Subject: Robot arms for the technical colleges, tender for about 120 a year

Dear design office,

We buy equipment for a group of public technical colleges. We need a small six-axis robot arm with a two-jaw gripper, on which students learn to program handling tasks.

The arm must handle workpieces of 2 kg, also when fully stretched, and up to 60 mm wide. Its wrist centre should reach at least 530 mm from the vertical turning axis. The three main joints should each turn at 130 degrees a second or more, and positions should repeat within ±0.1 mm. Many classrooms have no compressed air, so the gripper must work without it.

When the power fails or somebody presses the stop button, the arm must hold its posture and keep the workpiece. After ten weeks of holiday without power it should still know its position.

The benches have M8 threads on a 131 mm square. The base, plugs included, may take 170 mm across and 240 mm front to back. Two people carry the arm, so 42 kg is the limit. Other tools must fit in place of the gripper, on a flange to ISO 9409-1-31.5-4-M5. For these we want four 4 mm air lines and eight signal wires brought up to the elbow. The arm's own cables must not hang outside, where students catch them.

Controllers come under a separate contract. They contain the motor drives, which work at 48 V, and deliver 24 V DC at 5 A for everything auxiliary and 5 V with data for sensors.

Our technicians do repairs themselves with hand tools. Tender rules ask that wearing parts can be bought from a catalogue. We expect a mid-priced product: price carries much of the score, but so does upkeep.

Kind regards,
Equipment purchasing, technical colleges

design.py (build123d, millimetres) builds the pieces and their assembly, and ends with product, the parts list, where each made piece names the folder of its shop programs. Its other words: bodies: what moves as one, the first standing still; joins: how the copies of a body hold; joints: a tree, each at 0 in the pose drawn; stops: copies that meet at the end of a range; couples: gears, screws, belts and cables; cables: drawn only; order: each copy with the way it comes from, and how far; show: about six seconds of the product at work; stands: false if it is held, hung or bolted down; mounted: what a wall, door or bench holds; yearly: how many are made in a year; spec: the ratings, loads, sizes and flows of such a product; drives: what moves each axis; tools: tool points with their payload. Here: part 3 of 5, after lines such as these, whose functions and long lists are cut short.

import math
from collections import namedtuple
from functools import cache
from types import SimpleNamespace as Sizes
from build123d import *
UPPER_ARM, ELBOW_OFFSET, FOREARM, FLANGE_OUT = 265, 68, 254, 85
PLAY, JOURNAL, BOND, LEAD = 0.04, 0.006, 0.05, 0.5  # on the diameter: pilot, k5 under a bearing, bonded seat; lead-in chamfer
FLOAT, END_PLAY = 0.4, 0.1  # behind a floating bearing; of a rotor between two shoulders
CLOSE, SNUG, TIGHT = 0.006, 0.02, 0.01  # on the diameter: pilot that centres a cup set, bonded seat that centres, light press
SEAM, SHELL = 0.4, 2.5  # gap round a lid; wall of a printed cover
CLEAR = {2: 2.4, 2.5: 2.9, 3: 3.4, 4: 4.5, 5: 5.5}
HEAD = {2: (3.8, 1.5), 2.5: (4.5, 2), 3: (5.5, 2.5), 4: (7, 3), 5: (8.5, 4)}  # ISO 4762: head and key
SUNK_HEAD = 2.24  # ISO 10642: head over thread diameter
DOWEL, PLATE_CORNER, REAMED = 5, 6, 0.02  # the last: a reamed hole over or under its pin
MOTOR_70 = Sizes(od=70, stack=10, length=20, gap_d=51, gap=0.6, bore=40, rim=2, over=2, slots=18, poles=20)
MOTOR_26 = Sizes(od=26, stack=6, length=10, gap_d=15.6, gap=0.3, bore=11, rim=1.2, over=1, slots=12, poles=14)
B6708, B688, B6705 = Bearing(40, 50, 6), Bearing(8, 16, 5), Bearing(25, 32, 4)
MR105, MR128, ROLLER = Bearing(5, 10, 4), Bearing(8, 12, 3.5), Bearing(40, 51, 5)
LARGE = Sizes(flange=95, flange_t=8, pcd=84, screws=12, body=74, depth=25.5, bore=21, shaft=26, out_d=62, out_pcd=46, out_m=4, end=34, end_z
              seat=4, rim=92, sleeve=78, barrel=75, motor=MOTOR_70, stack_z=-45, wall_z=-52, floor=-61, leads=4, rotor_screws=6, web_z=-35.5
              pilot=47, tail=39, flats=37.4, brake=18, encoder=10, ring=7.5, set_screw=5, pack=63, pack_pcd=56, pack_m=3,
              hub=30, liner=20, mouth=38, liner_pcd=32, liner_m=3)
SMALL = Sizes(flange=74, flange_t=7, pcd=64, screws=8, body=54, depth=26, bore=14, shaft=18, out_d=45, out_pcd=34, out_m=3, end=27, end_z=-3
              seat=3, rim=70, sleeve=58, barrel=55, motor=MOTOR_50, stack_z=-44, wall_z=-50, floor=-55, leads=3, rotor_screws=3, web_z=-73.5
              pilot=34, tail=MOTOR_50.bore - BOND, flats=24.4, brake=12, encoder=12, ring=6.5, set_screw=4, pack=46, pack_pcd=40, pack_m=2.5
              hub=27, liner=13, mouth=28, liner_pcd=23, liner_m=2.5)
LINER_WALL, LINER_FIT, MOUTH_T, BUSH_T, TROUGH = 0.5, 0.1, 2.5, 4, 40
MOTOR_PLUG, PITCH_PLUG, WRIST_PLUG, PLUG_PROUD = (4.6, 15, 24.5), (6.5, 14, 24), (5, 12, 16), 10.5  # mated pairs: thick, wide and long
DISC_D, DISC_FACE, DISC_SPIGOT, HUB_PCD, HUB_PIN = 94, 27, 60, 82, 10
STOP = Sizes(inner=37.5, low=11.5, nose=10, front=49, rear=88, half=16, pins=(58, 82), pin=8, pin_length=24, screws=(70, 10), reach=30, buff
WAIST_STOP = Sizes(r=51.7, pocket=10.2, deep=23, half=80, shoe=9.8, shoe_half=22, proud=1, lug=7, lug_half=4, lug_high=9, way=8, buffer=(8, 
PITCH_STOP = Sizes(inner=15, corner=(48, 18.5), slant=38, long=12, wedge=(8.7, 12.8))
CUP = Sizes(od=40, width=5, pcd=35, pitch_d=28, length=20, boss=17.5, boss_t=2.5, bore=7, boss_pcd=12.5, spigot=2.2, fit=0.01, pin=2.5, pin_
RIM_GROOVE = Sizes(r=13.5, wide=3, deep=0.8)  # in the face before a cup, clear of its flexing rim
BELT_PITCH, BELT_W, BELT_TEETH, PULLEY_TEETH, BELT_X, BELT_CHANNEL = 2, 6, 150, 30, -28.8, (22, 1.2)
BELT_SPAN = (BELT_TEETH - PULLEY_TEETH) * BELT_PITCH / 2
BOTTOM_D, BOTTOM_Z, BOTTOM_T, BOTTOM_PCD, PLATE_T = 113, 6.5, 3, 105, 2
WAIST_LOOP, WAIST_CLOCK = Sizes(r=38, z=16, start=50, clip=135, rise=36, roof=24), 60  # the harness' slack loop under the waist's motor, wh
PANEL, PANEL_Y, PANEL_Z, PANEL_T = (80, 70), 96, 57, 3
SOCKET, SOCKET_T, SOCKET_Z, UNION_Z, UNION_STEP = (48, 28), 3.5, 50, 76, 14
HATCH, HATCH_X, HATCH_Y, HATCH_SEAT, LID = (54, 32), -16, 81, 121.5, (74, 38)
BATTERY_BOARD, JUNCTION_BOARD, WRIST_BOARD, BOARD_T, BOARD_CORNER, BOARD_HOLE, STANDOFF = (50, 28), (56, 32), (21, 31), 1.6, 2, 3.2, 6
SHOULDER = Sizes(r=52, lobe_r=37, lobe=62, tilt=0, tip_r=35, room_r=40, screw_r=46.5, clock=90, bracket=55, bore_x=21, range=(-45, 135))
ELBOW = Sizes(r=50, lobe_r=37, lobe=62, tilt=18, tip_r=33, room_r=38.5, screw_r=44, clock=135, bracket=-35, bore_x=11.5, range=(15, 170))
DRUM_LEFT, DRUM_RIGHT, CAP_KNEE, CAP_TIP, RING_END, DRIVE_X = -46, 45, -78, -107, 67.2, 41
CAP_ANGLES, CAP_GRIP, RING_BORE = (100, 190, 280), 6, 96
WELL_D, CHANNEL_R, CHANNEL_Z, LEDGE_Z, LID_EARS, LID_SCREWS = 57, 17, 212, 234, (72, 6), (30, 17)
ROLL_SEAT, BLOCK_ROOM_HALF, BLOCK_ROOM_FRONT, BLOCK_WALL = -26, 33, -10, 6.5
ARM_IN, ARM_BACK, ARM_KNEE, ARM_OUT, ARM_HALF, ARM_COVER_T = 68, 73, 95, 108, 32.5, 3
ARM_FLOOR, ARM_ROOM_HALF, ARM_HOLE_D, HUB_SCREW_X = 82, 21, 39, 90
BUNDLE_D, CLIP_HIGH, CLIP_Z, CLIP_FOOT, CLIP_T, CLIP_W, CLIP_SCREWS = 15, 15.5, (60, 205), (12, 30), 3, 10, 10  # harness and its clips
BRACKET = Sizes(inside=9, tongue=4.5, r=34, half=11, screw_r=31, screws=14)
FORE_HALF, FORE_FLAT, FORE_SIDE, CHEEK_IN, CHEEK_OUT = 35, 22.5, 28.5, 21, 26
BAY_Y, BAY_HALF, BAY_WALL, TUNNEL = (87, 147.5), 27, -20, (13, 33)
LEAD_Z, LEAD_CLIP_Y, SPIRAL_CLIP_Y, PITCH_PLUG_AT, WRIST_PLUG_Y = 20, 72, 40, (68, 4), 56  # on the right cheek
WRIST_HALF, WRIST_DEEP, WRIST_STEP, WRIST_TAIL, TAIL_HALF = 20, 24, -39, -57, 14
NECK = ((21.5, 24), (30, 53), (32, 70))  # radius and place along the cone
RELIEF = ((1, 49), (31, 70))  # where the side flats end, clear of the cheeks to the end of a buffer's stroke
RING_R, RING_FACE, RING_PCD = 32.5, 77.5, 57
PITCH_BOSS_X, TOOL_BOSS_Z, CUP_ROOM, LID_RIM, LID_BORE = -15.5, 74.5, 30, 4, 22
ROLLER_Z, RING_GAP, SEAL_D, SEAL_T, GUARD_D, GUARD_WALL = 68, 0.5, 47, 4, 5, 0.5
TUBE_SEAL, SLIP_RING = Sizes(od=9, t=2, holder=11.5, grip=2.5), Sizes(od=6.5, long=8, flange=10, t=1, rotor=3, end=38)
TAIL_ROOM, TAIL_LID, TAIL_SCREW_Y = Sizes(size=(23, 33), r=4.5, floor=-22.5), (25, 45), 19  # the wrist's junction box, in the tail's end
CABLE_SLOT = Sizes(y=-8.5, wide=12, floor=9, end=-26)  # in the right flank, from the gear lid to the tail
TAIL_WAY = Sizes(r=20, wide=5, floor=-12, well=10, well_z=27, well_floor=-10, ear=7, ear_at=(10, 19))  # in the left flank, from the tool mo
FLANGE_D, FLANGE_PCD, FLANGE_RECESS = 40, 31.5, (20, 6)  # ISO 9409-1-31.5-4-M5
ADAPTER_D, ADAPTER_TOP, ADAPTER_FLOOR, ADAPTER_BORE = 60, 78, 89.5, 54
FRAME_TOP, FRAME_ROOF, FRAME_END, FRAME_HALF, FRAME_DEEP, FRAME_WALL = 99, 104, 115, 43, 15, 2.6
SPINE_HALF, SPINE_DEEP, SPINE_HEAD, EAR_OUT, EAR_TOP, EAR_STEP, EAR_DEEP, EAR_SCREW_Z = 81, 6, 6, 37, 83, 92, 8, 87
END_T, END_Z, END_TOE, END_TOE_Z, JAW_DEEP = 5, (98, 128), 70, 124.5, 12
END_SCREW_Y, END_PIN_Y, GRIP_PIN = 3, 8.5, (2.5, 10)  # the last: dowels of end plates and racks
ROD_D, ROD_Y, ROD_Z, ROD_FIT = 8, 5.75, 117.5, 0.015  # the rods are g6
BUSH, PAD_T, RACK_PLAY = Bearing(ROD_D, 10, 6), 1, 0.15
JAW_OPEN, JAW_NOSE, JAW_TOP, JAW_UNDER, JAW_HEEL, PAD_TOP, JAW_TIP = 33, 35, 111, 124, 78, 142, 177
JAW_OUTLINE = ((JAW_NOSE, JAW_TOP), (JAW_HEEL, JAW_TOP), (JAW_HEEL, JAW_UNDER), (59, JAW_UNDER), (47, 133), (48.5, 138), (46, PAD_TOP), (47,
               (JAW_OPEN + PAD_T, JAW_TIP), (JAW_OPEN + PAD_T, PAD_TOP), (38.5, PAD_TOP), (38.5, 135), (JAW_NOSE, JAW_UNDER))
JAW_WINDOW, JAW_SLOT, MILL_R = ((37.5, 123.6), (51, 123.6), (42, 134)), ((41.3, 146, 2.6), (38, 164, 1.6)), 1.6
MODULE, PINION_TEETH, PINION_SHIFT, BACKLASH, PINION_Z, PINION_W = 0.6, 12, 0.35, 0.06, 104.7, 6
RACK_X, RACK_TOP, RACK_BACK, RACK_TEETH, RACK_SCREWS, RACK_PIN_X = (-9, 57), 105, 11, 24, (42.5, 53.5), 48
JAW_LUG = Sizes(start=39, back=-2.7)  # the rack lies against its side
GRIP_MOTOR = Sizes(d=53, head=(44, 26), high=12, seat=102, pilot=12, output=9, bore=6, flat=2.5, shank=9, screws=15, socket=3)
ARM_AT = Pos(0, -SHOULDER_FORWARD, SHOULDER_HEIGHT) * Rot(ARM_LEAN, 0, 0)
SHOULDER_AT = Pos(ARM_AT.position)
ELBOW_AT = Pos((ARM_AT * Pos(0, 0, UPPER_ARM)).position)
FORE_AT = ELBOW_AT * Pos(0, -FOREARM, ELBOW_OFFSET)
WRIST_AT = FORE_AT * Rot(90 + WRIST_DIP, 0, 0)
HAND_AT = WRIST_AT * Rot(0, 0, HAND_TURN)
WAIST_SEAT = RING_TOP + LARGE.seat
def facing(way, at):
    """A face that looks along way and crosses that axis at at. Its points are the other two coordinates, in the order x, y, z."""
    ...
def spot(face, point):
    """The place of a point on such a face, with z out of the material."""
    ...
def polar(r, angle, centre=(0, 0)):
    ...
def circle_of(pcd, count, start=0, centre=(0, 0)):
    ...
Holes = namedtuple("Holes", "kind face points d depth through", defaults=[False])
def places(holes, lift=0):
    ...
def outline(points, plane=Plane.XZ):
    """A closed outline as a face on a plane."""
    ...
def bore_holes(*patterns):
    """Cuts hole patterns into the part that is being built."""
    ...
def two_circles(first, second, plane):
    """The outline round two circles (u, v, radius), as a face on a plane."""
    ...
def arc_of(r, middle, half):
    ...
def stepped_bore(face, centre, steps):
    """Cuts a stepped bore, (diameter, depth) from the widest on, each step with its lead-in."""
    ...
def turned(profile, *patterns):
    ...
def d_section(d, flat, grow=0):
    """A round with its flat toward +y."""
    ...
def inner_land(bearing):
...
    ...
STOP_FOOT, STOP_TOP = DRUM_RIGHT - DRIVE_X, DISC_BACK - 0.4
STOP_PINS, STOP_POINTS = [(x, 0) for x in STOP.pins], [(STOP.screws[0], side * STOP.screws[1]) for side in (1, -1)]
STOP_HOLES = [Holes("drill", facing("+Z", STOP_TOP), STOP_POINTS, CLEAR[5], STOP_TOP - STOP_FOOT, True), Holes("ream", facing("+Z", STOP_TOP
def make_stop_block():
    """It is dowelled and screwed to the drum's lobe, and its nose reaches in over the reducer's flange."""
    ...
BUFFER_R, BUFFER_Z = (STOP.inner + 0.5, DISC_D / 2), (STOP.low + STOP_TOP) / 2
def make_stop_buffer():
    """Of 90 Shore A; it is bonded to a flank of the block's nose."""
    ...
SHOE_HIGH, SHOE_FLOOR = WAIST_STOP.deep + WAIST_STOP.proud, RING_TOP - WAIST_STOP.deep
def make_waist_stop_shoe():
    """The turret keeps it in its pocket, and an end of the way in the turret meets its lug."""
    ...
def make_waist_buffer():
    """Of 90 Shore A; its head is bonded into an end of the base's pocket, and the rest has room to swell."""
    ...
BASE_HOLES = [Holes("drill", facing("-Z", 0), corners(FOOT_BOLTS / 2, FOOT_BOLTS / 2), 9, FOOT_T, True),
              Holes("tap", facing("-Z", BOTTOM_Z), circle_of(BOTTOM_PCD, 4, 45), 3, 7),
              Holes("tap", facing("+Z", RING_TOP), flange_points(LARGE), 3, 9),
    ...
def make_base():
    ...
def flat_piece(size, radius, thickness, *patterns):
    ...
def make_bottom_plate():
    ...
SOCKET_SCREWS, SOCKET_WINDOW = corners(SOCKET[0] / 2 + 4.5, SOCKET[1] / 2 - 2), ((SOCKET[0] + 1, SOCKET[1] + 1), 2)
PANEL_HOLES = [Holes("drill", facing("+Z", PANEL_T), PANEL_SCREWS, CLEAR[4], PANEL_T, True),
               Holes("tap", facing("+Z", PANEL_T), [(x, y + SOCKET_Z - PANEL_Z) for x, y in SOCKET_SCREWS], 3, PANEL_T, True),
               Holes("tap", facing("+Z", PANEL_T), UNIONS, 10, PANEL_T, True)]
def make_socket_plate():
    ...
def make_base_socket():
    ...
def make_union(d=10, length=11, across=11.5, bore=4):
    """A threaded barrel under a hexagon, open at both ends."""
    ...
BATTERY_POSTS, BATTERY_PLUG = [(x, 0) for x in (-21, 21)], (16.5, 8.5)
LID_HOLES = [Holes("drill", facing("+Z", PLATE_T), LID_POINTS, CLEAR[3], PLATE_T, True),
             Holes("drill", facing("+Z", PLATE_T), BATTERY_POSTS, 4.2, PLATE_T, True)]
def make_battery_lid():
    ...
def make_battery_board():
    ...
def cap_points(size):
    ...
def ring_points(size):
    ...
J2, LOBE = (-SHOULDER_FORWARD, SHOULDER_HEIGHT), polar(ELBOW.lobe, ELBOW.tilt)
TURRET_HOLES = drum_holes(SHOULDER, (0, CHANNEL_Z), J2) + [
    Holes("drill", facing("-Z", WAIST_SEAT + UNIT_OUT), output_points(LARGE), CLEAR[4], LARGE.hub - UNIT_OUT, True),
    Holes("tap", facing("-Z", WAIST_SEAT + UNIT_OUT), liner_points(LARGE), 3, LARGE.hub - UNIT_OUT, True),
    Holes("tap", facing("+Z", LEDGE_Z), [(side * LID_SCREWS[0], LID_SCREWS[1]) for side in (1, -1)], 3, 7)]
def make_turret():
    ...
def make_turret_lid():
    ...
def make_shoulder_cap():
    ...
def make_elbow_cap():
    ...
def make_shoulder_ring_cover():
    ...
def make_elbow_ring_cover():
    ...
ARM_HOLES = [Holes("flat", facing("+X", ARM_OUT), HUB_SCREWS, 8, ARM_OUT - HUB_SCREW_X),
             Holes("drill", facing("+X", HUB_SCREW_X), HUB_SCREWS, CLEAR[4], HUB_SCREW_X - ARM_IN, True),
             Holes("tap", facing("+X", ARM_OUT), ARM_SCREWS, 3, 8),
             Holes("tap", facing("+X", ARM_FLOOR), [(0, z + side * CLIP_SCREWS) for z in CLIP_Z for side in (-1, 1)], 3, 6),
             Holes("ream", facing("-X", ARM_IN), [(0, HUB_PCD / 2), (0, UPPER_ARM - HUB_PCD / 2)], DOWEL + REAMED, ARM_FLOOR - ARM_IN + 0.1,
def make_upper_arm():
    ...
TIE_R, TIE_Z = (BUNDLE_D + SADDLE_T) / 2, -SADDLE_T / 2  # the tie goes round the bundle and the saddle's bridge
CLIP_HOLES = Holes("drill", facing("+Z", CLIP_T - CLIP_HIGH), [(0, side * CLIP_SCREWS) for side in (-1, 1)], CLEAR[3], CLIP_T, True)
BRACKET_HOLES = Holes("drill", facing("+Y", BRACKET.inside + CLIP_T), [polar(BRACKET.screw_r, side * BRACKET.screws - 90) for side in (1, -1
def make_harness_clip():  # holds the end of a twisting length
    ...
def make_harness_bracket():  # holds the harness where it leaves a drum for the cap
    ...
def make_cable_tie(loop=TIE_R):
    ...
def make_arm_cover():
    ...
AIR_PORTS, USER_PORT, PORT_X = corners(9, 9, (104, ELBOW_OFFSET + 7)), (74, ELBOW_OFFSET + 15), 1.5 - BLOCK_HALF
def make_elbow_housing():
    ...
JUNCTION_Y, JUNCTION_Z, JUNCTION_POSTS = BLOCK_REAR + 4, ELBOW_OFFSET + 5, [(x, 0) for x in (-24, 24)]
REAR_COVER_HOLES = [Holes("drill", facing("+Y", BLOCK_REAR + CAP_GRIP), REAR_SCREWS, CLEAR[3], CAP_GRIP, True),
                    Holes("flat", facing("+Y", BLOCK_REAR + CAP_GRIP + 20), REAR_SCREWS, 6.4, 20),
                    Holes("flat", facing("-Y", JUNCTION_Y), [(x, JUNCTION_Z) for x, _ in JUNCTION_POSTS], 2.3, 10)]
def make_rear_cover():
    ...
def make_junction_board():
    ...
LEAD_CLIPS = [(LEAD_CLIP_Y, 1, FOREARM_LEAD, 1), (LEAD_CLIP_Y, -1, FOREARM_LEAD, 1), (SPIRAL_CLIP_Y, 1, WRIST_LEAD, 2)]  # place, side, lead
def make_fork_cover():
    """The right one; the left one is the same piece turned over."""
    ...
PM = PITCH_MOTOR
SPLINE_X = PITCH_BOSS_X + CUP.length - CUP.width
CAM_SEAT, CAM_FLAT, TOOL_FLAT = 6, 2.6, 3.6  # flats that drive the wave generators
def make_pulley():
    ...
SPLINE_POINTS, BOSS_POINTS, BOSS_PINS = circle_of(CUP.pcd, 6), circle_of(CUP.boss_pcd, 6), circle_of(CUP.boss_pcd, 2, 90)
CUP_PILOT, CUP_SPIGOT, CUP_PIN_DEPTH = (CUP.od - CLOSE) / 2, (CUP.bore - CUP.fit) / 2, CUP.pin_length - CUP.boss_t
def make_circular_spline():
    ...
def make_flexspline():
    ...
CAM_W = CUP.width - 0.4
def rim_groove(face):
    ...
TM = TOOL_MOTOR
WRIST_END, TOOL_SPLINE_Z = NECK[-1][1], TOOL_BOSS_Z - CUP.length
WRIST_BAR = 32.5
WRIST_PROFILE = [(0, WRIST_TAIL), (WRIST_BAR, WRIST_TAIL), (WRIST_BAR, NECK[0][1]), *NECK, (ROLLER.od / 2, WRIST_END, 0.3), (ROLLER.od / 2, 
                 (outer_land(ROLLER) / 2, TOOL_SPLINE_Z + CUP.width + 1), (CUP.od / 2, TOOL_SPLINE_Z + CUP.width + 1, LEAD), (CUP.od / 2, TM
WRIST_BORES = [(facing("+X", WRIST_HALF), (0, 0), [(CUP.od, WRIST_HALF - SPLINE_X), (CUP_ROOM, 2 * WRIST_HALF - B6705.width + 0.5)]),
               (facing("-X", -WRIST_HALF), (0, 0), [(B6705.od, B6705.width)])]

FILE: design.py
TOOL_SPLINE_POINTS, RING_POINTS = circle_of(CUP.pcd, 6, 30), circle_of(RING_PCD, 6, 30)
WRIST_HOLES = [Holes("tap", facing("+X", SPLINE_X), SPLINE_POINTS, 2.5, 8), Holes("tap", facing("+Z", TM.seat), TOOL_SPLINE_POINTS, 2.5, 5.5), Holes("tap", facing("+Z", WRIST_END), RING_POINTS, 2.5, 6),
               Holes("tap", facing("-Z", WRIST_TAIL + PLATE_T), [(0, side * TAIL_SCREW_Y) for side in (1, -1)], 2.5, 5),
               Holes("tap", facing("-X", PLATE_T - WRIST_HALF), [(TAIL_WAY.ear_at[0], side * TAIL_WAY.ear_at[1]) for side in (1, -1)], 2.5, 5)]
WAY_WELLS, WAY_TURN = [(0, side * TAIL_WAY.well_z) for side in (1, -1)], 90 - math.degrees(math.acos(TAIL_WAY.r / TAIL_WAY.well_z))  # half the arc between the two tangents
TAIL_LID_CORNER = 4


def tail_way(grow=0, ears=True):
    """Plan (y, z) of the way in the left flank; with its wells and ears, that of its cover."""
    bow = arc_of(TAIL_WAY.r, 180, WAY_TURN)
    with BuildSketch() as plan:
        SlotArc(Wire([Edge.make_line(WAY_WELLS[0], bow @ 0), bow, Edge.make_line(bow @ 1, WAY_WELLS[1])]), TAIL_WAY.wide + 2 * grow)
        for well, screw in zip(WAY_WELLS, WRIST_HOLES[-1].points) if ears else ():
            SlotArc(Edge.make_line(well, screw), TAIL_WAY.ear + 2 * grow)
            with Locations(well):
                Circle(TAIL_WAY.well / 2 + grow)
    return plan.sketch


def make_wrist_body():
    (y0, z0), (y1, z1) = RELIEF
    with BuildPart() as part:
        revolve(outline(WRIST_PROFILE), Axis.Z)
        for side in (1, -1):
            with Locations((0, side * (WRIST_DEEP + 10), NECK[0][1])):
                Box(4 * WRIST_BAR, 20, NECK[0][1] - WRIST_TAIL, align=DOWN, mode=Mode.SUBTRACT)
            with BuildSketch(Plane.YZ.offset(side * WRIST_HALF)):  # flats that pass between the cheeks
                Polygon((-y1, WRIST_TAIL), (y1, WRIST_TAIL), (y1, z1), (y0, z0), (-y0, z0), (-y1, z1), align=None)
            extrude(amount=side * WRIST_BAR, mode=Mode.SUBTRACT)
            with Locations((side * (TAIL_HALF + 10), 0, WRIST_STEP)):
                Box(20, 4 * WRIST_BAR, WRIST_STEP - WRIST_TAIL, align=DOWN, mode=Mode.SUBTRACT)
        for bore in WRIST_BORES:
            stepped_bore(*bore)
        with BuildSketch(Plane.XY.offset(WRIST_TAIL)):
            RectangleRounded(*TAIL_ROOM.size, TAIL_ROOM.r)
        extrude(amount=TAIL_ROOM.floor - WRIST_TAIL, mode=Mode.SUBTRACT)
        with BuildSketch(Plane.XY.offset(WRIST_TAIL)):  # seat of the tail's lid
            RectangleRounded(TAIL_LID[0] + 2 * SEAM, TAIL_LID[1] + 2 * SEAM, TAIL_LID_CORNER + SEAM)
        extrude(amount=PLATE_T, mode=Mode.SUBTRACT)
        with BuildSketch(Plane.YZ.offset(CABLE_SLOT.floor)):
            SlotArc(Edge.make_line((CABLE_SLOT.y, 0), (CABLE_SLOT.y, CABLE_SLOT.end)), CABLE_SLOT.wide)
        extrude(amount=WRIST_HALF, mode=Mode.SUBTRACT)
        flank = Plane.YZ.offset(-WRIST_HALF)
        extrude(flank * tail_way(), PLATE_T, dir=(1, 0, 0), mode=Mode.SUBTRACT)
        extrude(flank * tail_way(ears=False), WRIST_HALF + TAIL_WAY.floor, dir=(1, 0, 0), mode=Mode.SUBTRACT)
        with Locations(*[flank.location * Pos(*well) for well in WAY_WELLS]):
            Cylinder(TAIL_WAY.well / 2, WRIST_HALF + TAIL_WAY.well_floor, align=UP, mode=Mode.SUBTRACT)
        bore_holes(*WRIST_HOLES)
    return part.part


WAY_COVER_HOLES = Holes("sunk", facing("-Z", 0), WRIST_HOLES[-1].points, 2.5, PLATE_T, True)


def make_way_cover():  # keeps the tool motor's leads off the left cheek
    with BuildPart() as part:
        extrude(tail_way(-SEAM / 2), PLATE_T, dir=(0, 0, 1))
        bore_holes(WAY_COVER_HOLES)
    return part.part


WRIST_POSTS = [(0, y) for y in (-11.5, 11.5)]
WRIST_PLUGS = Sizes(power=(7.2, 6.2), signal=(7.1, -8.2), motor=(-7.2, -8.7), encoder=(-7.2, 1.4), gripper=(-7.2, 9.9))  # on the wrist board
TAIL_LID_HOLES = [Holes("sunk", facing("+Z", PLATE_T), WRIST_HOLES[3].points, 2.5, PLATE_T, True), Holes("drill", facing("+Z", PLATE_T), WRIST_POSTS, 4.2, PLATE_T, True)]


def make_tail_lid():
    return flat_piece(TAIL_LID, TAIL_LID_CORNER, PLATE_T, *TAIL_LID_HOLES)


def make_wrist_board():
    return flat_piece(WRIST_BOARD, BOARD_CORNER, BOARD_T, Holes("drill", facing("+Z", BOARD_T), WRIST_POSTS, BOARD_HOLE, BOARD_T, True))


TOOL_STACK_END = TM.stack_z + MOTOR_26.stack
TOOL_SLEEVE_PROFILE = [(TM.shield_d / 2, TM.back, 0.3), (TM.od / 2, TM.back, 0.3), (TM.od / 2, TM.seat), (CUP_PILOT, TM.seat, 0.3), (CUP_PILOT, TOOL_SPLINE_Z, 0.3),
                       (outer_land(MR128) / 2, TOOL_SPLINE_Z), (outer_land(MR128) / 2, TM.floor + MR128.width + END_PLAY), (MR128.od / 2, TM.floor + MR128.width + END_PLAY),
                       (MR128.od / 2, TM.floor, 0.3), (MOTOR_26.od / 2 - 0.6, TM.floor),
                       (MOTOR_26.od / 2 - 0.6, TOOL_STACK_END), ((MOTOR_26.od + BOND) / 2, TOOL_STACK_END), ((MOTOR_26.od + BOND) / 2, TM.shield), (TM.shield_d / 2, TM.shield)]
TOOL_SLEEVE_HOLES = [Holes("drill", facing("+Z", TOOL_SPLINE_Z), TOOL_SPLINE_POINTS, CLEAR[2.5], TOOL_SPLINE_Z - TM.seat, True)]
TOOL_SHIELD_PROFILE = [(outer_land(MR128) / 2, TM.back), ((TM.shield_d - SNUG) / 2, TM.back), ((TM.shield_d - SNUG) / 2, TM.shield, 0.3), (MR128.od / 2, TM.shield, 0.3),
                       (MR128.od / 2, TM.shield - MR128.width), (outer_land(MR128) / 2, TM.shield - MR128.width)]
TOOL_SHIELD_HOLES = [Holes("drill", facing("+Z", TM.shield), [polar(10.5, 105)], 3, TM.shield - TM.back, True)]
TOOL_GEAR_END, TOOL_SEAT, TOOL_JOURNAL = TOOL_SPLINE_Z + CUP.width, (MOTOR_26.bore - BOND) / 2, (MR128.bore + JOURNAL) / 2
TOOL_SHAFT_END = TOOL_GEAR_END + TUBE_SEAL.grip
TOOL_SHAFT_PROFILE = [(TM.bore / 2, TM.tail + 1), (TOOL_JOURNAL, TM.tail + 1, 0.3), (TOOL_JOURNAL, TM.shield), (inner_land(MR128) / 2, TM.shield), (inner_land(MR128) / 2, TM.shield + 1), (TOOL_SEAT, TM.shield + 1, 0.3),
                      (TOOL_SEAT, TOOL_STACK_END + MOTOR_26.over), (6.3, TOOL_STACK_END + MOTOR_26.over), (6.3, TM.floor - 0.5), (inner_land(MR128) / 2, TM.floor - 0.5), (inner_land(MR128) / 2, TM.floor),
                      (TOOL_JOURNAL, TM.floor), (TOOL_JOURNAL, TOOL_SHAFT_END, 0.3), (TM.bore / 2, TOOL_SHAFT_END)]


def make_tool_motor_sleeve():
    with BuildPart() as part:
        add(turned(TOOL_SLEEVE_PROFILE, *TOOL_SLEEVE_HOLES))
        extrude(rim_groove(facing("+Z", TOOL_SPLINE_Z)), -RIM_GROOVE.deep, mode=Mode.SUBTRACT)
    return part.part


def make_lead_sleeve(hole):  # lines a hole that leads pass
    r = (hole.d - BOND) / 2
    return turned([(r - 0.5, -hole.depth), (r, -hole.depth), (r, 0), (r - 0.5, 0)])


def make_tool_end_shield():
    return turned(TOOL_SHIELD_PROFILE, *TOOL_SHIELD_HOLES)


def make_tool_motor_shaft():
    with BuildPart() as part:
        revolve(outline(TOOL_SHAFT_PROFILE), Axis.Z)
        with Locations((0, -TOOL_FLAT - 1, TOOL_SHAFT_END)):
            Box(MR128.bore, 2, CAM_W + TUBE_SEAL.grip, align=DOWN, mode=Mode.SUBTRACT)
    return part.part


HOLDER_END = TOOL_SHAFT_END + TUBE_SEAL.t + 0.3
SEAL_HOLDER_PROFILE = [((MR128.bore + BOND) / 2, TOOL_GEAR_END, 0.2), (TUBE_SEAL.holder / 2, TOOL_GEAR_END, 0.2), (TUBE_SEAL.holder / 2, HOLDER_END, 0.2), (TUBE_SEAL.od / 2, HOLDER_END, 0.3),
                       (TUBE_SEAL.od / 2, TOOL_SHAFT_END), ((MR128.bore + BOND) / 2, TOOL_SHAFT_END)]

def make_seal_holder():
    """It is bonded on the shaft's end and on the wave generator's face, and its seal keeps the grease out of the shaft's bore."""
    return turned(SEAL_HOLDER_PROFILE)


def make_tube_seal():
    """As sold: its rim and its lip are squeezed when it is fitted."""
    r, lip, t = TUBE_SEAL.od / 2 + 0.08, GUARD_D / 2 - 0.1, TUBE_SEAL.t
    return turned([(r, 0, 0.2), (r, t), (r - 0.6, t), (r - 0.6, 0.6), (lip + 0.9, 0.6), (lip + 0.6, t - 0.3), (lip, t - 0.3), (lip, t - 0.7), (lip + 0.5, 0)])


GUARD_START, SLIP_END = TM.tail + 1.2, TM.tail - SLIP_RING.long


def make_slip_ring():
    """Its flange is bonded on the encoder's back, and its leads leave at the side."""
    bore, spigot, foot = SLIP_RING.rotor / 2 + 0.05, (TM.bore - BOND) / 2, TM.tail - SLIP_RING.t
    return turned([(0, SLIP_END), (SLIP_RING.od / 2, SLIP_END, 0.3), (SLIP_RING.od / 2, foot), (SLIP_RING.flange / 2, foot), (SLIP_RING.flange / 2, TM.tail), (spigot, TM.tail),
                   (spigot, TM.tail + 0.7, 0.2), (bore, TM.tail + 0.7), (bore, SLIP_END + 1), (0, SLIP_END + 1)])


def make_slip_ring_rotor():
    return turned([(0, SLIP_END + 1.1), (SLIP_RING.rotor / 2, SLIP_END + 1.1), (SLIP_RING.rotor / 2, SLIP_RING.end, 0.2), (0, SLIP_RING.end)])


def make_tool_encoder():
    r = TM.encoder / 2
    return turned([(r - 1.5, TM.back), (r, TM.back), (r, TM.tail), (TM.bore / 2, TM.tail), (TM.bore / 2, TM.tail + 0.7), (r - 1.5, TM.tail + 0.7)])


def make_tool_encoder_ring():
    return turned([((MR128.bore + BOND) / 2, TM.tail + 1.1), (TM.encoder / 2 - 2, TM.tail + 1.1), (TM.encoder / 2 - 2, TM.back - 0.4), ((MR128.bore + BOND) / 2, TM.back - 0.4)])


RECESS_Z, ROLLER_END, FLANGE_RIM = FLANGE_OUT - FLANGE_RECESS[1], ROLLER_Z + ROLLER.width, (FLANGE_D - 0.03) / 2  # the rim is h8
FLANGE_PROFILE = [(14.8, ROLLER_Z - 2, 0.3), (inner_land(ROLLER) / 2, ROLLER_Z - 2, 0.3), (inner_land(ROLLER) / 2, ROLLER_Z), (FLANGE_RIM, ROLLER_Z),
                  (FLANGE_RIM, FLANGE_OUT, LEAD), (FLANGE_RECESS[0] / 2, FLANGE_OUT, LEAD), (FLANGE_RECESS[0] / 2, RECESS_Z),
                  (CUP.bore / 2, RECESS_Z), (CUP.bore / 2, TOOL_BOSS_Z), (14.8, TOOL_BOSS_Z, 1.5)]
FLANGE_POINTS, FLANGE_PIN = circle_of(FLANGE_PCD, 4, 45), (0, FLANGE_PCD / 2)
FLANGE_HOLES = [Holes("tap", facing("+Z", FLANGE_OUT), FLANGE_POINTS, 5, 7.5), Holes("ream", facing("+Z", FLANGE_OUT), [FLANGE_PIN], DOWEL + 0.02, 7),
                Holes("tap", facing("+Z", RECESS_Z), BOSS_POINTS, 2, RECESS_Z - TOOL_BOSS_Z, True), Holes("ream", facing("+Z", RECESS_Z), BOSS_PINS, CUP.pin - REAMED, RECESS_Z - TOOL_BOSS_Z, True)]


def make_tool_flange():
    return turned(FLANGE_PROFILE, *FLANGE_HOLES)


CENTRING_PROFILE = [((GUARD_D + BOND) / 2, TOOL_BOSS_Z - CUP.spigot), (CUP_SPIGOT, TOOL_BOSS_Z - CUP.spigot, 0.2), (CUP_SPIGOT, RECESS_Z, 0.2), ((GUARD_D + BOND) / 2, RECESS_Z)]


def make_centring_bush():  # centres the flexspline on the tool flange, and carries the guard tube
    return turned(CENTRING_PROFILE)


def make_guard_plug():  # a soft coupling by which the tube turns the slip ring's rotor
    inner, outer = (SLIP_RING.rotor + BOND) / 2, (GUARD_D - BOND) / 2 - GUARD_WALL
    return turned([(inner, GUARD_START), (outer, GUARD_START), (outer, SLIP_RING.end), (inner, SLIP_RING.end)])


def make_guard_tube():  # keeps the gripper's lead off the spinning shaft
    return turned([(GUARD_D / 2 - GUARD_WALL, GUARD_START), (GUARD_D / 2, GUARD_START), (GUARD_D / 2, RECESS_Z), (GUARD_D / 2 - GUARD_WALL, RECESS_Z)])


CAP_SEAT, CAP_BACK = RING_FACE - 2.7, WRIST_END + RING_GAP  # the cap stands off the wrist, so that it clamps the bearing
BEARING_CAP_PROFILE = [(ROLLER.od / 2, CAP_BACK, 0.3), (RING_R, CAP_BACK, LEAD), (RING_R, RING_FACE, LEAD), (SEAL_D / 2, RING_FACE, 0.3), (SEAL_D / 2, ROLLER_END), (ROLLER.od / 2, ROLLER_END)]
BEARING_CAP_HOLES = [Holes("flat", facing("+Z", RING_FACE), RING_POINTS, 5, RING_FACE - CAP_SEAT), Holes("drill", facing("+Z", RING_FACE), RING_POINTS, CLEAR[2.5], RING_FACE - CAP_BACK, True)]


def make_bearing_cap():
    return turned(BEARING_CAP_PROFILE, *BEARING_CAP_HOLES)


def make_lip_seal():
    """As sold: its rim and its lip are squeezed when it is fitted."""
    r, lip = SEAL_D / 2 + 0.1, FLANGE_RIM - 0.2
    return turned([(r, 0, 0.3), (r, SEAL_T), (lip + 1, SEAL_T), (lip, 1.2), (lip, 0.8), (lip + 0.9, 0.8), (lip + 1.6, SEAL_T - 1), (r - 1, SEAL_T - 1), (r - 1, 0)])


# ================================================================ gripper
ADAPTER_PROFILE = [(FLANGE_D / 2, ADAPTER_TOP, LEAD), (ADAPTER_D / 2, ADAPTER_TOP, LEAD), (ADAPTER_D / 2, FRAME_TOP, LEAD), (ADAPTER_BORE / 2, FRAME_TOP, 0.3), (ADAPTER_BORE / 2, ADAPTER_FLOOR),
                   (5, ADAPTER_FLOOR), (5, FLANGE_OUT), (FLANGE_D / 2, FLANGE_OUT)]
ADAPTER_HOLES = [Holes("sunk", facing("+Z", ADAPTER_FLOOR), FLANGE_POINTS, 5, ADAPTER_FLOOR - FLANGE_OUT, True),
                 Holes("ream", facing("+Z", ADAPTER_FLOOR), [FLANGE_PIN], DOWEL - 0.02, ADAPTER_FLOOR - FLANGE_OUT, True),
                 Holes("tap", facing("+X", ADAPTER_D / 2), [(0, EAR_SCREW_Z)], 3, 7), Holes("tap", facing("-X", -ADAPTER_D / 2), [(0, EAR_SCREW_Z)], 3, 7)]


def make_gripper_adapter():
    return turned(ADAPTER_PROFILE, *ADAPTER_HOLES)


GM = GRIP_MOTOR
GRIP_MOTOR_POINTS, SPINE_Z = [(x, 0) for x in (-GM.screws, GM.screws)], (FRAME_TOP + FRAME_ROOF) / 2
END_POINTS, END_PINS = [[(side * y, SPINE_Z) for side in (-1, 1)] for y in (END_SCREW_Y, END_PIN_Y)]
MOTOR_SEAT_BORE = (facing("+Z", FRAME_ROOF), (0, 0), [(GM.pilot, FRAME_ROOF - GM.seat)])
FRAME_MOTOR_HOLES = Holes("sunk", facing("+Z", FRAME_ROOF), GRIP_MOTOR_POINTS, 2.5, FRAME_ROOF - GM.seat, True)
FRAME_END_HOLES = [[Holes("tap", facing(way, side * SPINE_HALF), END_POINTS, 2.5, 8.5), Holes("ream", facing(way, side * SPINE_HALF), END_PINS, GRIP_PIN[0] - REAMED, SPINE_HEAD + 1.5, True)]
                   for way, side in (("+X", 1), ("-X", -1))]
FRAME_EAR_HOLES = [Holes("sunk", facing(way, side * EAR_OUT), [(0, EAR_SCREW_Z)], 3, EAR_OUT - ADAPTER_D / 2 + 0.5, True) for way, side in (("+X", 1), ("-X", -1))]
CHANNEL = ((JAW_TOP - 1, FRAME_DEEP - FRAME_WALL), (FRAME_ROOF, RACK_BACK + RACK_PLAY))  # wide for the jaws; narrow for the racks, which its walls keep in mesh


def make_gripper_frame():
    with BuildPart() as part:
        with BuildSketch(Plane.XY.offset(FRAME_TOP)) as plan:
            Rectangle(2 * FRAME_HALF, 2 * FRAME_DEEP)
            Rectangle(2 * SPINE_HALF, 2 * SPINE_DEEP)
            with Locations(*[(side * (SPINE_HALF - SPINE_HEAD / 2), 0) for side in (1, -1)]):  # heads that take the end plates' dowels
                Rectangle(SPINE_HEAD, 2 * RACK_BACK)
            fillet([v for v in plan.vertices() if abs(v.Y) < SPINE_DEEP + 1], 4.5)
        extrude(amount=FRAME_END - FRAME_TOP)
        for top, half in CHANNEL:
            with Locations((0, 0, top)):
                Box(3 * SPINE_HALF, 2 * half, FRAME_END, align=UP, mode=Mode.SUBTRACT)
        for half, top in ((EAR_OUT, EAR_TOP), (FRAME_HALF, EAR_STEP)):  # stepped ears that clasp the adapter
            with BuildSketch(Plane.XY.offset(top)):
                Rectangle(2 * half, 2 * EAR_DEEP)
                Circle((ADAPTER_D + PLAY) / 2, mode=Mode.SUBTRACT)
            extrude(amount=FRAME_TOP - top)
        with BuildSketch(Plane.XY.offset(FRAME_TOP)):  # seat of the motor
            RectangleRounded(GM.head[0] + 1, GM.head[1] + 1, 3)
        extrude(amount=GM.seat - FRAME_TOP, mode=Mode.SUBTRACT)
        stepped_bore(*MOTOR_SEAT_BORE)
        bore_holes(FRAME_MOTOR_HOLES, *FRAME_END_HOLES[0], *FRAME_END_HOLES[1], *FRAME_EAR_HOLES)
    return part.part


ROD_POINTS = [(y, ROD_Z) for y in (-ROD_Y, ROD_Y)]
END_FACE = facing("+X", SPINE_HALF + END_T)
END_HOLES = [Holes("drill", END_FACE, END_POINTS, CLEAR[2.5], END_T, True), Holes("ream", END_FACE, ROD_POINTS, ROD_D - 2 * ROD_FIT, END_T, True),
             Holes("ream", END_FACE, END_PINS, GRIP_PIN[0] + TIGHT, END_T, True), Holes("flat", END_FACE, END_POINTS, 5, 2.7)]


def make_end_plate():
    """Two dowels, 17 apart, set the rods to the pinion and carry the side loads; the screws only hold it on."""
    with BuildPart() as part:
        with BuildSketch(Plane.XZ):
            Polygon((SPINE_HALF, END_Z[0]), (SPINE_HALF + END_T, END_Z[0]), (SPINE_HALF + END_T, END_Z[1]), (END_TOE, END_Z[1]), (END_TOE, END_TOE_Z), (SPINE_HALF, END_TOE_Z), align=None)
        extrude(amount=JAW_DEEP, both=True)
        bore_holes(*END_HOLES)
    return part.part


PINION_R = MODULE * PINION_TEETH / 2
RACK_LINE = PINION_R + PINION_SHIFT * MODULE  # the rack's pitch line
RACK_FACE, RACK_Z, RACK_WAY = RACK_LINE - MODULE, (RACK_TOP + JAW_TOP) / 2, 0.5
RACK_POINTS, RACK_PIN = [(x, RACK_Z) for x in RACK_SCREWS], [(RACK_PIN_X, RACK_Z)]
JAW_HOLES = [Holes("ream", facing("+X", JAW_HEEL), ROD_POINTS, BUSH.od, JAW_HEEL - JAW_NOSE, True),  # H7, as ISO 3547 asks
             Holes("tap", facing("+Y", RACK_FACE), RACK_POINTS, 2, RACK_FACE - JAW_LUG.back, True), Holes("ream", facing("+Y", RACK_FACE), RACK_PIN, GRIP_PIN[0] - REAMED, RACK_FACE - JAW_LUG.back, True)]
LUG_OUTLINE = ((JAW_NOSE, JAW_TOP + 1), (JAW_NOSE, JAW_TOP), (JAW_LUG.start, JAW_TOP), (JAW_LUG.start, RACK_TOP), (RACK_X[1], RACK_TOP), (RACK_X[1], JAW_TOP), (JAW_HEEL, JAW_TOP), (JAW_HEEL, JAW_TOP + 1))


def make_jaw():
    with BuildPart() as part:
        with BuildSketch(Plane.XZ) as side:
            Polygon(*JAW_OUTLINE, align=None)
            fillet([side.vertices().sort_by_distance(JAW_OUTLINE[k])[0] for k in (2, 3, 4, 5, 6, 7, 11, 12)], MILL_R)  # milled corners
            with BuildSketch(mode=Mode.SUBTRACT) as window:
                Polygon(*JAW_WINDOW, align=None)
                fillet(window.vertices(), MILL_R)
            add(two_circles(*JAW_SLOT, Plane.XY), mode=Mode.SUBTRACT)
        extrude(amount=JAW_DEEP, both=True)
        with Locations((JAW_HEEL, JAW_LUG.back - JAW_DEEP, JAW_TOP)):  # the other jaw's rack passes here
            Box(2 * JAW_HEEL, 2 * JAW_DEEP, 2 * RACK_WAY, mode=Mode.SUBTRACT)
        with BuildSketch(Plane.XZ.offset(-RACK_FACE)) as lug:  # its side and the jaw's top make the rack's seat
            Polygon(*LUG_OUTLINE, align=None)
            fillet([lug.vertices().sort_by_distance(LUG_OUTLINE[k])[0] for k in (2, 5)], MILL_R)
        extrude(amount=RACK_FACE - JAW_LUG.back)
        bore_holes(*JAW_HOLES)
    return part.part


PAD, PAD_CORNER = (2 * JAW_DEEP, JAW_TIP - PAD_TOP), 1


def make_jaw_pad():
    return flat_piece(PAD, PAD_CORNER, PAD_T)


def make_jaw_bush():
    """Its outside as sold, and its bore as fitted."""
    bore, outer = (BUSH.bore + REAMED) / 2, (BUSH.od + PLAY) / 2
    return turned([(bore, 0, 0.2), (outer, 0, 0.3), (outer, BUSH.width, 0.3), (bore, BUSH.width, 0.2)])


RACK_SIDE = facing("+Y", RACK_BACK)
RACK_HOLES = [Holes("flat", RACK_SIDE, RACK_POINTS, 4.2, 2.2), Holes("drill", RACK_SIDE, RACK_POINTS, CLEAR[2], RACK_BACK - RACK_FACE, True),
              Holes("ream", RACK_SIDE, RACK_PIN, GRIP_PIN[0] + TIGHT, RACK_BACK - RACK_FACE, True)]
RACK_GAPS = [(k - 4) * math.pi * MODULE for k in range(RACK_TEETH)]  # a gap faces the pinion's axis


def make_rack():
    """It lies in the corner of the jaw's lug and top, so nothing is set by hand; a dowel carries its 250 N."""
    flank, half = math.tan(math.radians(20)), math.pi * MODULE / 4 + BACKLASH / 2
    with BuildPart() as part:
        with BuildSketch(Plane.XY.offset(RACK_TOP)):
            with Locations((RACK_X[0], RACK_FACE)):
                Rectangle(RACK_X[1] - RACK_X[0], RACK_BACK - RACK_FACE, align=Align.MIN)
            with Locations(*[(x, RACK_LINE) for x in RACK_GAPS]):
                Polygon(*[(side * (half - y * flank), y) for side, y in ((-1, -1.1 * MODULE), (1, -1.1 * MODULE), (1, 1.25 * MODULE), (-1, 1.25 * MODULE))], align=None, mode=Mode.SUBTRACT)
        extrude(amount=JAW_TOP - RACK_TOP)
        bore_holes(*RACK_HOLES)
    return part.part


PINION_TIP = RACK_LINE + MODULE
PINION_PROFILE = [(0, -GM.shank), ((GM.bore - SNUG) / 2, -GM.shank, 0.3), ((GM.bore - SNUG) / 2, 0), (PINION_TIP, 0), (PINION_TIP, PINION_W), (0, PINION_W)]


def make_pinion():
    """The flat of its shank carries the torque; retaining compound keeps it in the motor's hollow output."""
    angle = math.radians(20)
    base, root = PINION_R * math.cos(angle), RACK_LINE - 1.25 * MODULE
    involute = lambda r: math.degrees(math.tan(a := math.acos(base / r)) - a)
    thick = MODULE * (math.pi / 2 + 2 * PINION_SHIFT * math.tan(angle)) - BACKLASH
    half = lambda r: math.degrees(thick / 2 / PINION_R) + involute(PINION_R) - involute(r)
    radii = (base, (base + PINION_TIP) / 2, PINION_TIP)
    with BuildPart() as part:
        with BuildSketch():
            with BuildLine():
                for k in range(PINION_TEETH):
                    at = 90 + 360 * k / PINION_TEETH
                    for side in (-1, 1):
                        Line(polar(root, at + side * half(base)), polar(base, at + side * half(base)))
                        ThreePointArc(*[polar(r, at + side * half(r)) for r in radii])
                    ThreePointArc(*[polar(PINION_TIP, at + side * half(PINION_TIP)) for side in (-1, 0, 1)])
                    ThreePointArc(polar(root, at + half(base)), polar(root, at + 180 / PINION_TEETH), polar(root, at + 360 / PINION_TEETH - half(base)))
            make_face()
        extrude(amount=PINION_W)
        revolve(outline(PINION_PROFILE[:3] + [(0, 0)]), Axis.Z)
        with Locations((0, GM.flat - SNUG / 2 + 1, 0)):
            Box(GM.bore, 2, GM.shank, align=DOWN, mode=Mode.SUBTRACT)
    return part.part


GRIP_MOTOR_HOLES = Holes("tap", facing("+Z", 0), GRIP_MOTOR_POINTS, 2.5, 5, True)


def make_grip_motor():
    """A flat motor, its driver, spur stages, worm and encoder in one case under z = 0, with the socket of its lead on the back."""
    with BuildPart() as part:
        with BuildSketch():
            RectangleRounded(*GM.head, 3)
        extrude(amount=-GM.high)
        with Locations((0, 0, -GM.high)):
            Cylinder(GM.d / 2, GM.high - (GM.seat - FRAME_TOP) - 0.2, align=UP)
            Box(7.5, 4.5, GM.socket, align=DOWN)
            Box(6, 3, GM.socket, align=DOWN, mode=Mode.SUBTRACT)
        Cylinder((GM.pilot - SNUG) / 2, FRAME_ROOF - GM.seat - 0.2, align=UP)
        with Locations((0, 0, 2 - GM.high)):
            Cylinder(GM.output / 2 + 0.03, 2 * GM.high, align=UP, mode=Mode.SUBTRACT)
        bore_holes(GRIP_MOTOR_HOLES)
    return part.part


def make_grip_motor_shaft():
    """The hollow output, with a D bore."""
    with BuildPart() as part:
        Cylinder(GM.output / 2, PINION_Z - GM.seat + GM.high - 2.2, align=DOWN)
        extrude(d_section(GM.bore, GM.flat), -GM.shank - 1, mode=Mode.SUBTRACT)
    return part.part


# ================================================================ standard parts
@cache
def make_screw(d, length):
    """ISO 4762"""
    head, key = HEAD[d]
    with BuildPart() as part:
        revolve(outline([(0, -length), (d / 2, -length, 0.12 * d), (d / 2, 0), (head / 2, 0), (head / 2, d, 0.1 * d), (0, d)]), Axis.Z)
        with BuildSketch(Plane.XY.offset(d)):
            RegularPolygon(key / 2, 6, major_radius=False)
        extrude(amount=-0.55 * d, mode=Mode.SUBTRACT)
    return part.part


@cache
def make_sunk_screw(d, length):
    """ISO 10642"""
    r = SUNK_HEAD * d / 2
    with BuildPart() as part:
        revolve(outline([(0, -length), (d / 2, -length, 0.1 * d), (d / 2, d / 2 - r), (r, 0), (0, 0)]), Axis.Z)
        with BuildSketch():
            RegularPolygon((d + 1) / 4, 6, major_radius=False)
        extrude(amount=-0.44 * d, mode=Mode.SUBTRACT)
    return part.part


def make_set_screw(length):
    """ISO 4026, M3"""
    with BuildPart() as part:
        revolve(outline([(0, -length), (1.5, -length, 0.36), (1.5, 0), (0, 0)]), Axis.Z)
        with BuildSketch():
            RegularPolygon(0.75, 6, major_radius=False)
        extrude(amount=-2, mode=Mode.SUBTRACT)
    return part.part


def make_tapping_screw():
    with BuildPart() as part:
        revolve(outline([(0, -9.5), (1.45, -9.5, 0.8), (1.45, 0), (2.8, 0), (2.8, 2.2, 0.8), (0, 2.2)]), Axis.Z)
        with Locations((0, 0, 2.2)):
            Box(3, 0.7, 2.6, mode=Mode.SUBTRACT)
            Box(0.7, 3, 2.6, mode=Mode.SUBTRACT)
    return part.part


def make_pin(d, length):
    lead = min(LEAD, d / 8)
    return turned([(0, 0), (d / 2, 0, lead), (d / 2, length, lead), (0, length)])


def make_standoff():
    return turned([(1.5, 0), (2.1, 0), (2.1, STANDOFF), (1.5, STANDOFF)])


# ================================================================ where the pieces sit
FLIP, HALF_TURN = Rot(180, 0, 0), Rot(0, 0, 180)
ACROSS = spot(facing("+X", 0), (0, 0))  # z along a level axis
DRUMS = [(SHOULDER_AT, SHOULDER), (ELBOW_AT, ELBOW)]
LARGE_AT = [Pos(0, 0, WAIST_SEAT) * Rot(0, 0, WAIST_CLOCK)] + [at * ACROSS * Pos(0, 0, DRIVE_X) * Rot(0, 0, size.clock) for at, size in DRUMS]
DISC_AT = [ARM_AT * spot(facing("+X", DRIVE_X), (0, z)) * Rot(0, 0, end) for z, end in ((0, -90), (UPPER_ARM, 90))]
OUTPUT_AT = [Pos(0, 0, WAIST_SEAT)] + DISC_AT
ROLL_AT = ELBOW_AT * spot(facing("-Y", ROLL_SEAT), (0, ELBOW_OFFSET)) * Rot(0, 0, 90)
PITCH_AT, GEAR_AT = FORE_AT * ACROSS, WRIST_AT * ACROSS
PITCH_MOTOR_AT = PITCH_AT * Pos(BELT_SPAN, 0, BAY_WALL)
PITCH_PACK_AT = PITCH_MOTOR_AT * Pos(0, 0, PM.back) * HALF_TURN
PITCH_CUP_AT, TOOL_CUP_AT = PITCH_AT * Pos(0, 0, PITCH_BOSS_X), HAND_AT * Pos(0, 0, TOOL_BOSS_Z) * FLIP
TRUNNION_AT = [PITCH_AT * Pos(0, 0, -CHEEK_OUT), PITCH_AT * Pos(0, 0, CHEEK_OUT) * FLIP]
COVER_AT, JAW_AT = [FORE_AT, FORE_AT * Rot(0, 180, 0)], [HAND_AT, HAND_AT * HALF_TURN]
PANEL_AT = Location(Plane((0, PANEL_Y, PANEL_Z), x_dir=(-1, 0, 0), z_dir=(0, 1, 0)))
SOCKET_AT = PANEL_AT * Pos(0, SOCKET_Z - PANEL_Z, PANEL_T)
LID_AT = Pos(HATCH_X, HATCH_Y, HATCH_SEAT)
BATTERY_AT = LID_AT * Pos(0, 0, PLATE_T - STANDOFF) * FLIP
JUNCTION_AT = ELBOW_AT * Location(Plane((0, JUNCTION_Y, JUNCTION_Z), x_dir=(1, 0, 0), z_dir=(0, -1, 0)))
STOP_AT = [at * ACROSS * Pos(0, 0, DRIVE_X) * Rot(0, 0, size.tilt) for at, size in DRUMS]
BUFFER_AT = [at * Pos(0, 0, BUFFER_Z) * turn * Pos(0, 0, -STOP.buffer / 2) for at in STOP_AT for turn in (Rot(), FLIP)]
SHOE_AT = Pos(0, 0, SHOE_FLOOR) * Rot(0, 0, -90)
WAIST_BUFFERS_AT = [SHOE_AT, SHOE_AT * Pos(0, 0, WAIST_STOP.buffer[1]) * FLIP]
PITCH_BUFFERS_AT = [at * Pos(0, *PITCH_STOP.corner) * Rot(PITCH_STOP.slant + 90, 0, 0) * turn for at in COVER_AT for turn in (Pos(0, 0, -PITCH_STOP.long), Rot(0, 180, 0))]
INPUT_AT = PITCH_AT * Rot(0, 0, 8 * 360 / PULLEY_TEETH)  # a key reaches the pulley's set screw along the belt's way
PULLEY_AT = [INPUT_AT * Pos(0, 0, BELT_X), PITCH_AT * Pos(BELT_SPAN, 0, BELT_X)]
TAIL_LID_AT, WRIST_BOARD_AT = WRIST_AT * Pos(0, 0, WRIST_TAIL + PLATE_T) * FLIP, WRIST_AT * Pos(0, 0, WRIST_TAIL + STANDOFF)
WAY_COVER_AT = GEAR_AT * Pos(0, 0, -WRIST_HALF)
ROLL_STOP_AT = ROLL_AT * Rot(0, 0, -90) * Pos(0, 0, SMALL.flange_t)
LARGE_ENCODER_AT, ROLL_ENCODER_AT = [at * Pos(0, 0, LARGE.floor - LARGE.brake) * FLIP for at in LARGE_AT], ROLL_AT * Pos(0, 0, SMALL.floor - SMALL.brake) * FLIP
PITCH_ENCODER_AT = PITCH_PACK_AT * Pos(0, 0, PM.brake)
MOTOR_PLUG_AT = [at * Pos(PLUG_R, 0, pack_end(LARGE) - PLUG_PROUD + MOTOR_PLUG[2]) * FLIP for at in LARGE_AT]
PITCH_PLUG_PLACE = FORE_AT * Pos(CHEEK_OUT, PITCH_PLUG_AT[0] + PITCH_PLUG[2] / 2, PITCH_PLUG_AT[1]) * Rot(90, 0, 0)
WRIST_PLUG_PLACE = FORE_AT * Pos(CHEEK_OUT, WRIST_PLUG_Y + WRIST_PLUG[2] / 2, LEAD_Z) * Rot(90, 0, 0)
LEAD_CLIP_AT = [FORE_AT * spot(facing("+X", CHEEK_OUT), (y, side * LEAD_Z)) * Rot(0, 0, -90 * side) for y, side, *_ in LEAD_CLIPS]
CLIP_AT = [ARM_AT * spot(facing("+X", ARM_FLOOR + CLIP_HIGH), (0, z)) for z in CLIP_Z] + [Rot(0, 0, WAIST_LOOP.clip) * Pos(WAIST_LOOP.r, 0, BOTTOM_Z + CLIP_HIGH)]
BRACKET_AT = [at * Pos(DRUM_LEFT + BRACKET.inside, *harness) * Rot(size.bracket + 90, 0, 0) * Rot(0, 0, 90) for at, size, harness in ((Pos(), SHOULDER, (0, CHANNEL_Z)), (ELBOW_AT, ELBOW, LOBE))]
TIE_AT = [at * Pos(0, 0, TIE_Z) for at in CLIP_AT] + [at * Pos(0, 0, TIE_Z) * Rot(0, 180, 0) for at in BRACKET_AT]


def on(frames, face, points):
    """The places of points on a face, in each of the frames."""
    return [frame * spot(face, p) for frame in (frames if isinstance(frames, list) else [frames]) for p in points]


def over(frame, holes, lift=0):
    return [frame * place for place in places(holes, lift)]


def up(z):
    return facing("+Z", z)


def down(z):
    return facing("-Z", z)


if __name__ == "__main__":
    large = Sizes(housing=make_reducer_housing(LARGE), output=make_reducer_output(LARGE), input=make_reducer_input(LARGE), sleeve=make_motor_sleeve(), shaft=make_rotor_shaft(),
                  stator=make_stator(MOTOR_70), rotor=make_rotor(MOTOR_70), inner=make_inner_ring(B6708), outer=make_outer_ring(B6708), brake=make_brake(LARGE),
                  disc=make_brake_disc(LARGE), encoder=make_encoder(LARGE, bush_seat(LARGE)), ring=make_encoder_ring(LARGE), liner=make_cable_sleeve())
    stop_block, union, standoff, fork_cover, pulley = make_stop_block(), make_union(), make_standoff(), make_fork_cover(), make_pulley()
    spline, flexspline, jaw, rack, end_plate, rod = make_circular_spline(), make_flexspline(), make_jaw(), make_rack(), make_end_plate(), make_pin(ROD_D - ROD_FIT, 2 * (SPINE_HALF + END_T))
    assembly = Compound(children=[
        Pos() * make_base(),  # Base-1
        SHOE_AT * make_waist_stop_shoe(),  # Waist stop shoe-1
        Pos(0, 0, BOTTOM_Z - BOTTOM_T) * make_bottom_plate(),  # Bottom plate-1
        *[p * make_screw(3, 8) for p in over(Pos(), BASE_HOLES[1], BOTTOM_T)],  # Bottom plate screw
        PANEL_AT * make_socket_plate(),  # Socket plate-1
        *[p * make_screw(4, 10) for p in over(PANEL_AT, PANEL_HOLES[0])],  # Socket plate screw
        SOCKET_AT * make_base_socket(),  # Base socket-1
        *[p * make_screw(3, 6) for p in on(SOCKET_AT, up(SOCKET_T), SOCKET_SCREWS)],  # Socket screw
        *[p * union for p in over(PANEL_AT, PANEL_HOLES[2]) + on(ELBOW_AT, facing("-X", PORT_X), AIR_PORTS)],  # Air union
        LID_AT * make_battery_lid(),  # Battery lid-1
        *[p * make_screw(3, 8) for p in over(LID_AT, LID_HOLES[0])],  # Battery lid screw
        *[p * FLIP * standoff for p in over(LID_AT, LID_HOLES[1]) + over(TAIL_LID_AT, TAIL_LID_HOLES[1])],  # Standoff
        BATTERY_AT * make_battery_board(),  # Battery board-1
        *[p * make_screw(3, 6) for p in on(BATTERY_AT, up(BOARD_T), BATTERY_POSTS)],  # Battery board screw

        LARGE_AT[0] * large.housing,  # Waist reducer housing-1
        OUTPUT_AT[0] * large.output,  # Waist reducer output-1
        LARGE_AT[0] * large.input,  # Waist reducer input-1
        LARGE_AT[1] * large.housing,  # Shoulder reducer housing-1
        OUTPUT_AT[1] * large.output,  # Shoulder reducer output-1
        LARGE_AT[1] * large.input,  # Shoulder reducer input-1
        LARGE_AT[2] * large.housing,  # Elbow reducer housing-1
        OUTPUT_AT[2] * large.output,  # Elbow reducer output-1

        LARGE_AT[2] * large.input,  # Elbow reducer input-1
        *[at * large.sleeve for at in LARGE_AT],  # Motor sleeve
        *[at * large.shaft for at in LARGE_AT],  # Rotor shaft
        *[at * Pos(0, 0, LARGE.stack_z) * large.stator for at in LARGE_AT],  # Stator
        *[at * Pos(0, 0, LARGE.stack_z) * large.rotor for at in LARGE_AT],  # Rotor
        *[at * Pos(0, 0, ROTOR_BEARING_Z) * large.inner for at in LARGE_AT],  # Rotor bearing inner ring
        *[at * Pos(0, 0, ROTOR_BEARING_Z) * large.outer for at in LARGE_AT],  # Rotor bearing outer ring
        *[at * Pos(0, 0, LARGE.floor) * FLIP * large.brake for at in LARGE_AT],  # Brake
        *[at * Pos(0, 0, LARGE.floor) * FLIP * large.disc for at in LARGE_AT],  # Brake disc
        *[at * large.encoder for at in LARGE_ENCODER_AT],  # Encoder
        *[at * large.ring for at in LARGE_ENCODER_AT],  # Encoder ring
        *[p * make_set_screw(LARGE.set_screw) for at in LARGE_ENCODER_AT + [PITCH_ENCODER_AT] for p in over(at, ring_screw(PM if at is PITCH_ENCODER_AT else LARGE))],  # Ring set screw
        *[p * make_screw(3, 35) for p in on(LARGE_AT, down(pack_end(LARGE)), pack_points(LARGE))],  # Brake screw
        *[p * make_screw(3, 8) for at in LARGE_AT for p in over(at, rotor_holes(LARGE))],  # Rotor screw
        *[at * make_sleeve_bush() for at in LARGE_AT],  # Sleeve bush
        *[at * make_plug(MOTOR_PLUG) for at in MOTOR_PLUG_AT],  # Motor plug
        *[p * make_screw(3, 20) for p in on(LARGE_AT, up(LARGE.flange_t), flange_points(LARGE))],  # Reducer screw
        *[at * stop_block for at in STOP_AT],  # Stop block
        *[p * make_pin(STOP.pin, STOP.pin_length) for p in on(STOP_AT, up(STOP_FOOT - STOP.pin_length / 2), STOP_PINS)],  # Stop dowel
        *[p * make_screw(5, 25) for at in STOP_AT for p in over(at, STOP_HOLES[0])],  # Stop screw
        *[at * make_stop_buffer() for at in BUFFER_AT],  # Stop buffer
        *[at * make_waist_buffer() for at in WAIST_BUFFERS_AT],  # Waist buffer
        *[at * large.liner for at in OUTPUT_AT],  # Cable sleeve
        *[at * make_sleeve_mouth() for at in OUTPUT_AT],  # Sleeve mouth
        *[p * make_screw(3, 8) for p in on(OUTPUT_AT, up(LARGE.hub + MOUTH_T), liner_points(LARGE))],  # Cable sleeve screw
        DISC_AT[0] * make_output_disc(),  # Output disc-1
        DISC_AT[1] * make_elbow_output_disc(),  # Elbow output disc-1
        *[p * make_screw(4, 12) for at in DISC_AT for p in over(at, DISC_HOLES[0], -DISC_HOLES[0].depth)],  # Output disc screw
        *[at * Pos(-HUB_PCD / 2, 0, DISC_FACE - HUB_PIN / 2) * make_pin(DOWEL, HUB_PIN) for at in DISC_AT],  # Hub pin

        Pos() * make_turret(),  # Turret-1
        *[p * make_screw(4, 16) for p in on(OUTPUT_AT[0], up(LARGE.hub), output_points(LARGE))],  # Turret screw
        Pos() * make_turret_lid(),  # Turret lid-1
        *[p * make_screw(3, 12) for p in over(Pos(), TURRET_HOLES[-1], CAP_GRIP)],  # Turret lid screw
        SHOULDER_AT * make_shoulder_cap(),  # Shoulder cap-1
        ELBOW_AT * make_elbow_cap(),  # Elbow cap-1
        *[p * make_screw(3, 12) for at, size in DRUMS for p in on(at, facing("-X", DRUM_LEFT - CAP_GRIP), cap_points(size))],  # Cap screw
        SHOULDER_AT * make_shoulder_ring_cover(),  # Shoulder ring cover-1
        ELBOW_AT * make_elbow_ring_cover(),  # Elbow ring cover-1
        *[p * make_screw(3, 12) for at, size in DRUMS for p in on(at, facing("+X", DRUM_RIGHT + CAP_GRIP), ring_points(size))],  # Ring cover screw

        ARM_AT * make_upper_arm(),  # Upper arm-1
        *[p * make_screw(4, 30) for p in over(ARM_AT, ARM_HOLES[1])],  # Hub screw
        *[at * make_harness_clip() for at in CLIP_AT],  # Harness clip
        *[p * make_screw(3, 8) for at in CLIP_AT[:2] for p in over(at, CLIP_HOLES)],  # Clip screw
        *[p * make_screw(3, 6) for p in over(CLIP_AT[2], CLIP_HOLES)],  # Bottom clip screw
        *[at * make_harness_bracket() for at in BRACKET_AT],  # Harness bracket
        *[p * make_screw(3, 8) for at in BRACKET_AT for p in over(at, BRACKET_HOLES)],  # Bracket screw
        *[at * make_cable_tie() for at in TIE_AT],  # Cable tie
        ARM_AT * spot(facing("+X", ARM_OUT), (0, 0)) * make_arm_cover(),  # Arm cover-1
        *[p * make_sunk_screw(3, 10) for p in over(ARM_AT, ARM_HOLES[2], ARM_COVER_T)],  # Arm cover screw

        ELBOW_AT * make_elbow_housing(),  # Elbow housing-1
        ELBOW_AT * spot(facing("-X", PORT_X), USER_PORT) * make_union(12, 12, 16, 7),  # User socket-1
        ELBOW_AT * make_rear_cover(),  # Rear cover-1
        *[p * make_screw(3, 12) for p in over(ELBOW_AT, REAR_COVER_HOLES[0])],  # Rear cover screw
        JUNCTION_AT * make_junction_board(),  # Junction board-1
        *[p * make_tapping_screw() for p in on(JUNCTION_AT, up(BOARD_T), JUNCTION_POSTS)],  # Junction board screw
        ROLL_AT * make_reducer_housing(SMALL),  # Roll reducer housing-1
        ROLL_AT * make_reducer_output(SMALL),  # Roll reducer output-1
        ROLL_AT * make_reducer_input(SMALL),  # Roll reducer input-1
        ROLL_AT * make_roll_motor_sleeve(),  # Roll motor sleeve-1
        ROLL_AT * make_roll_rotor_shaft(),  # Roll rotor shaft-1
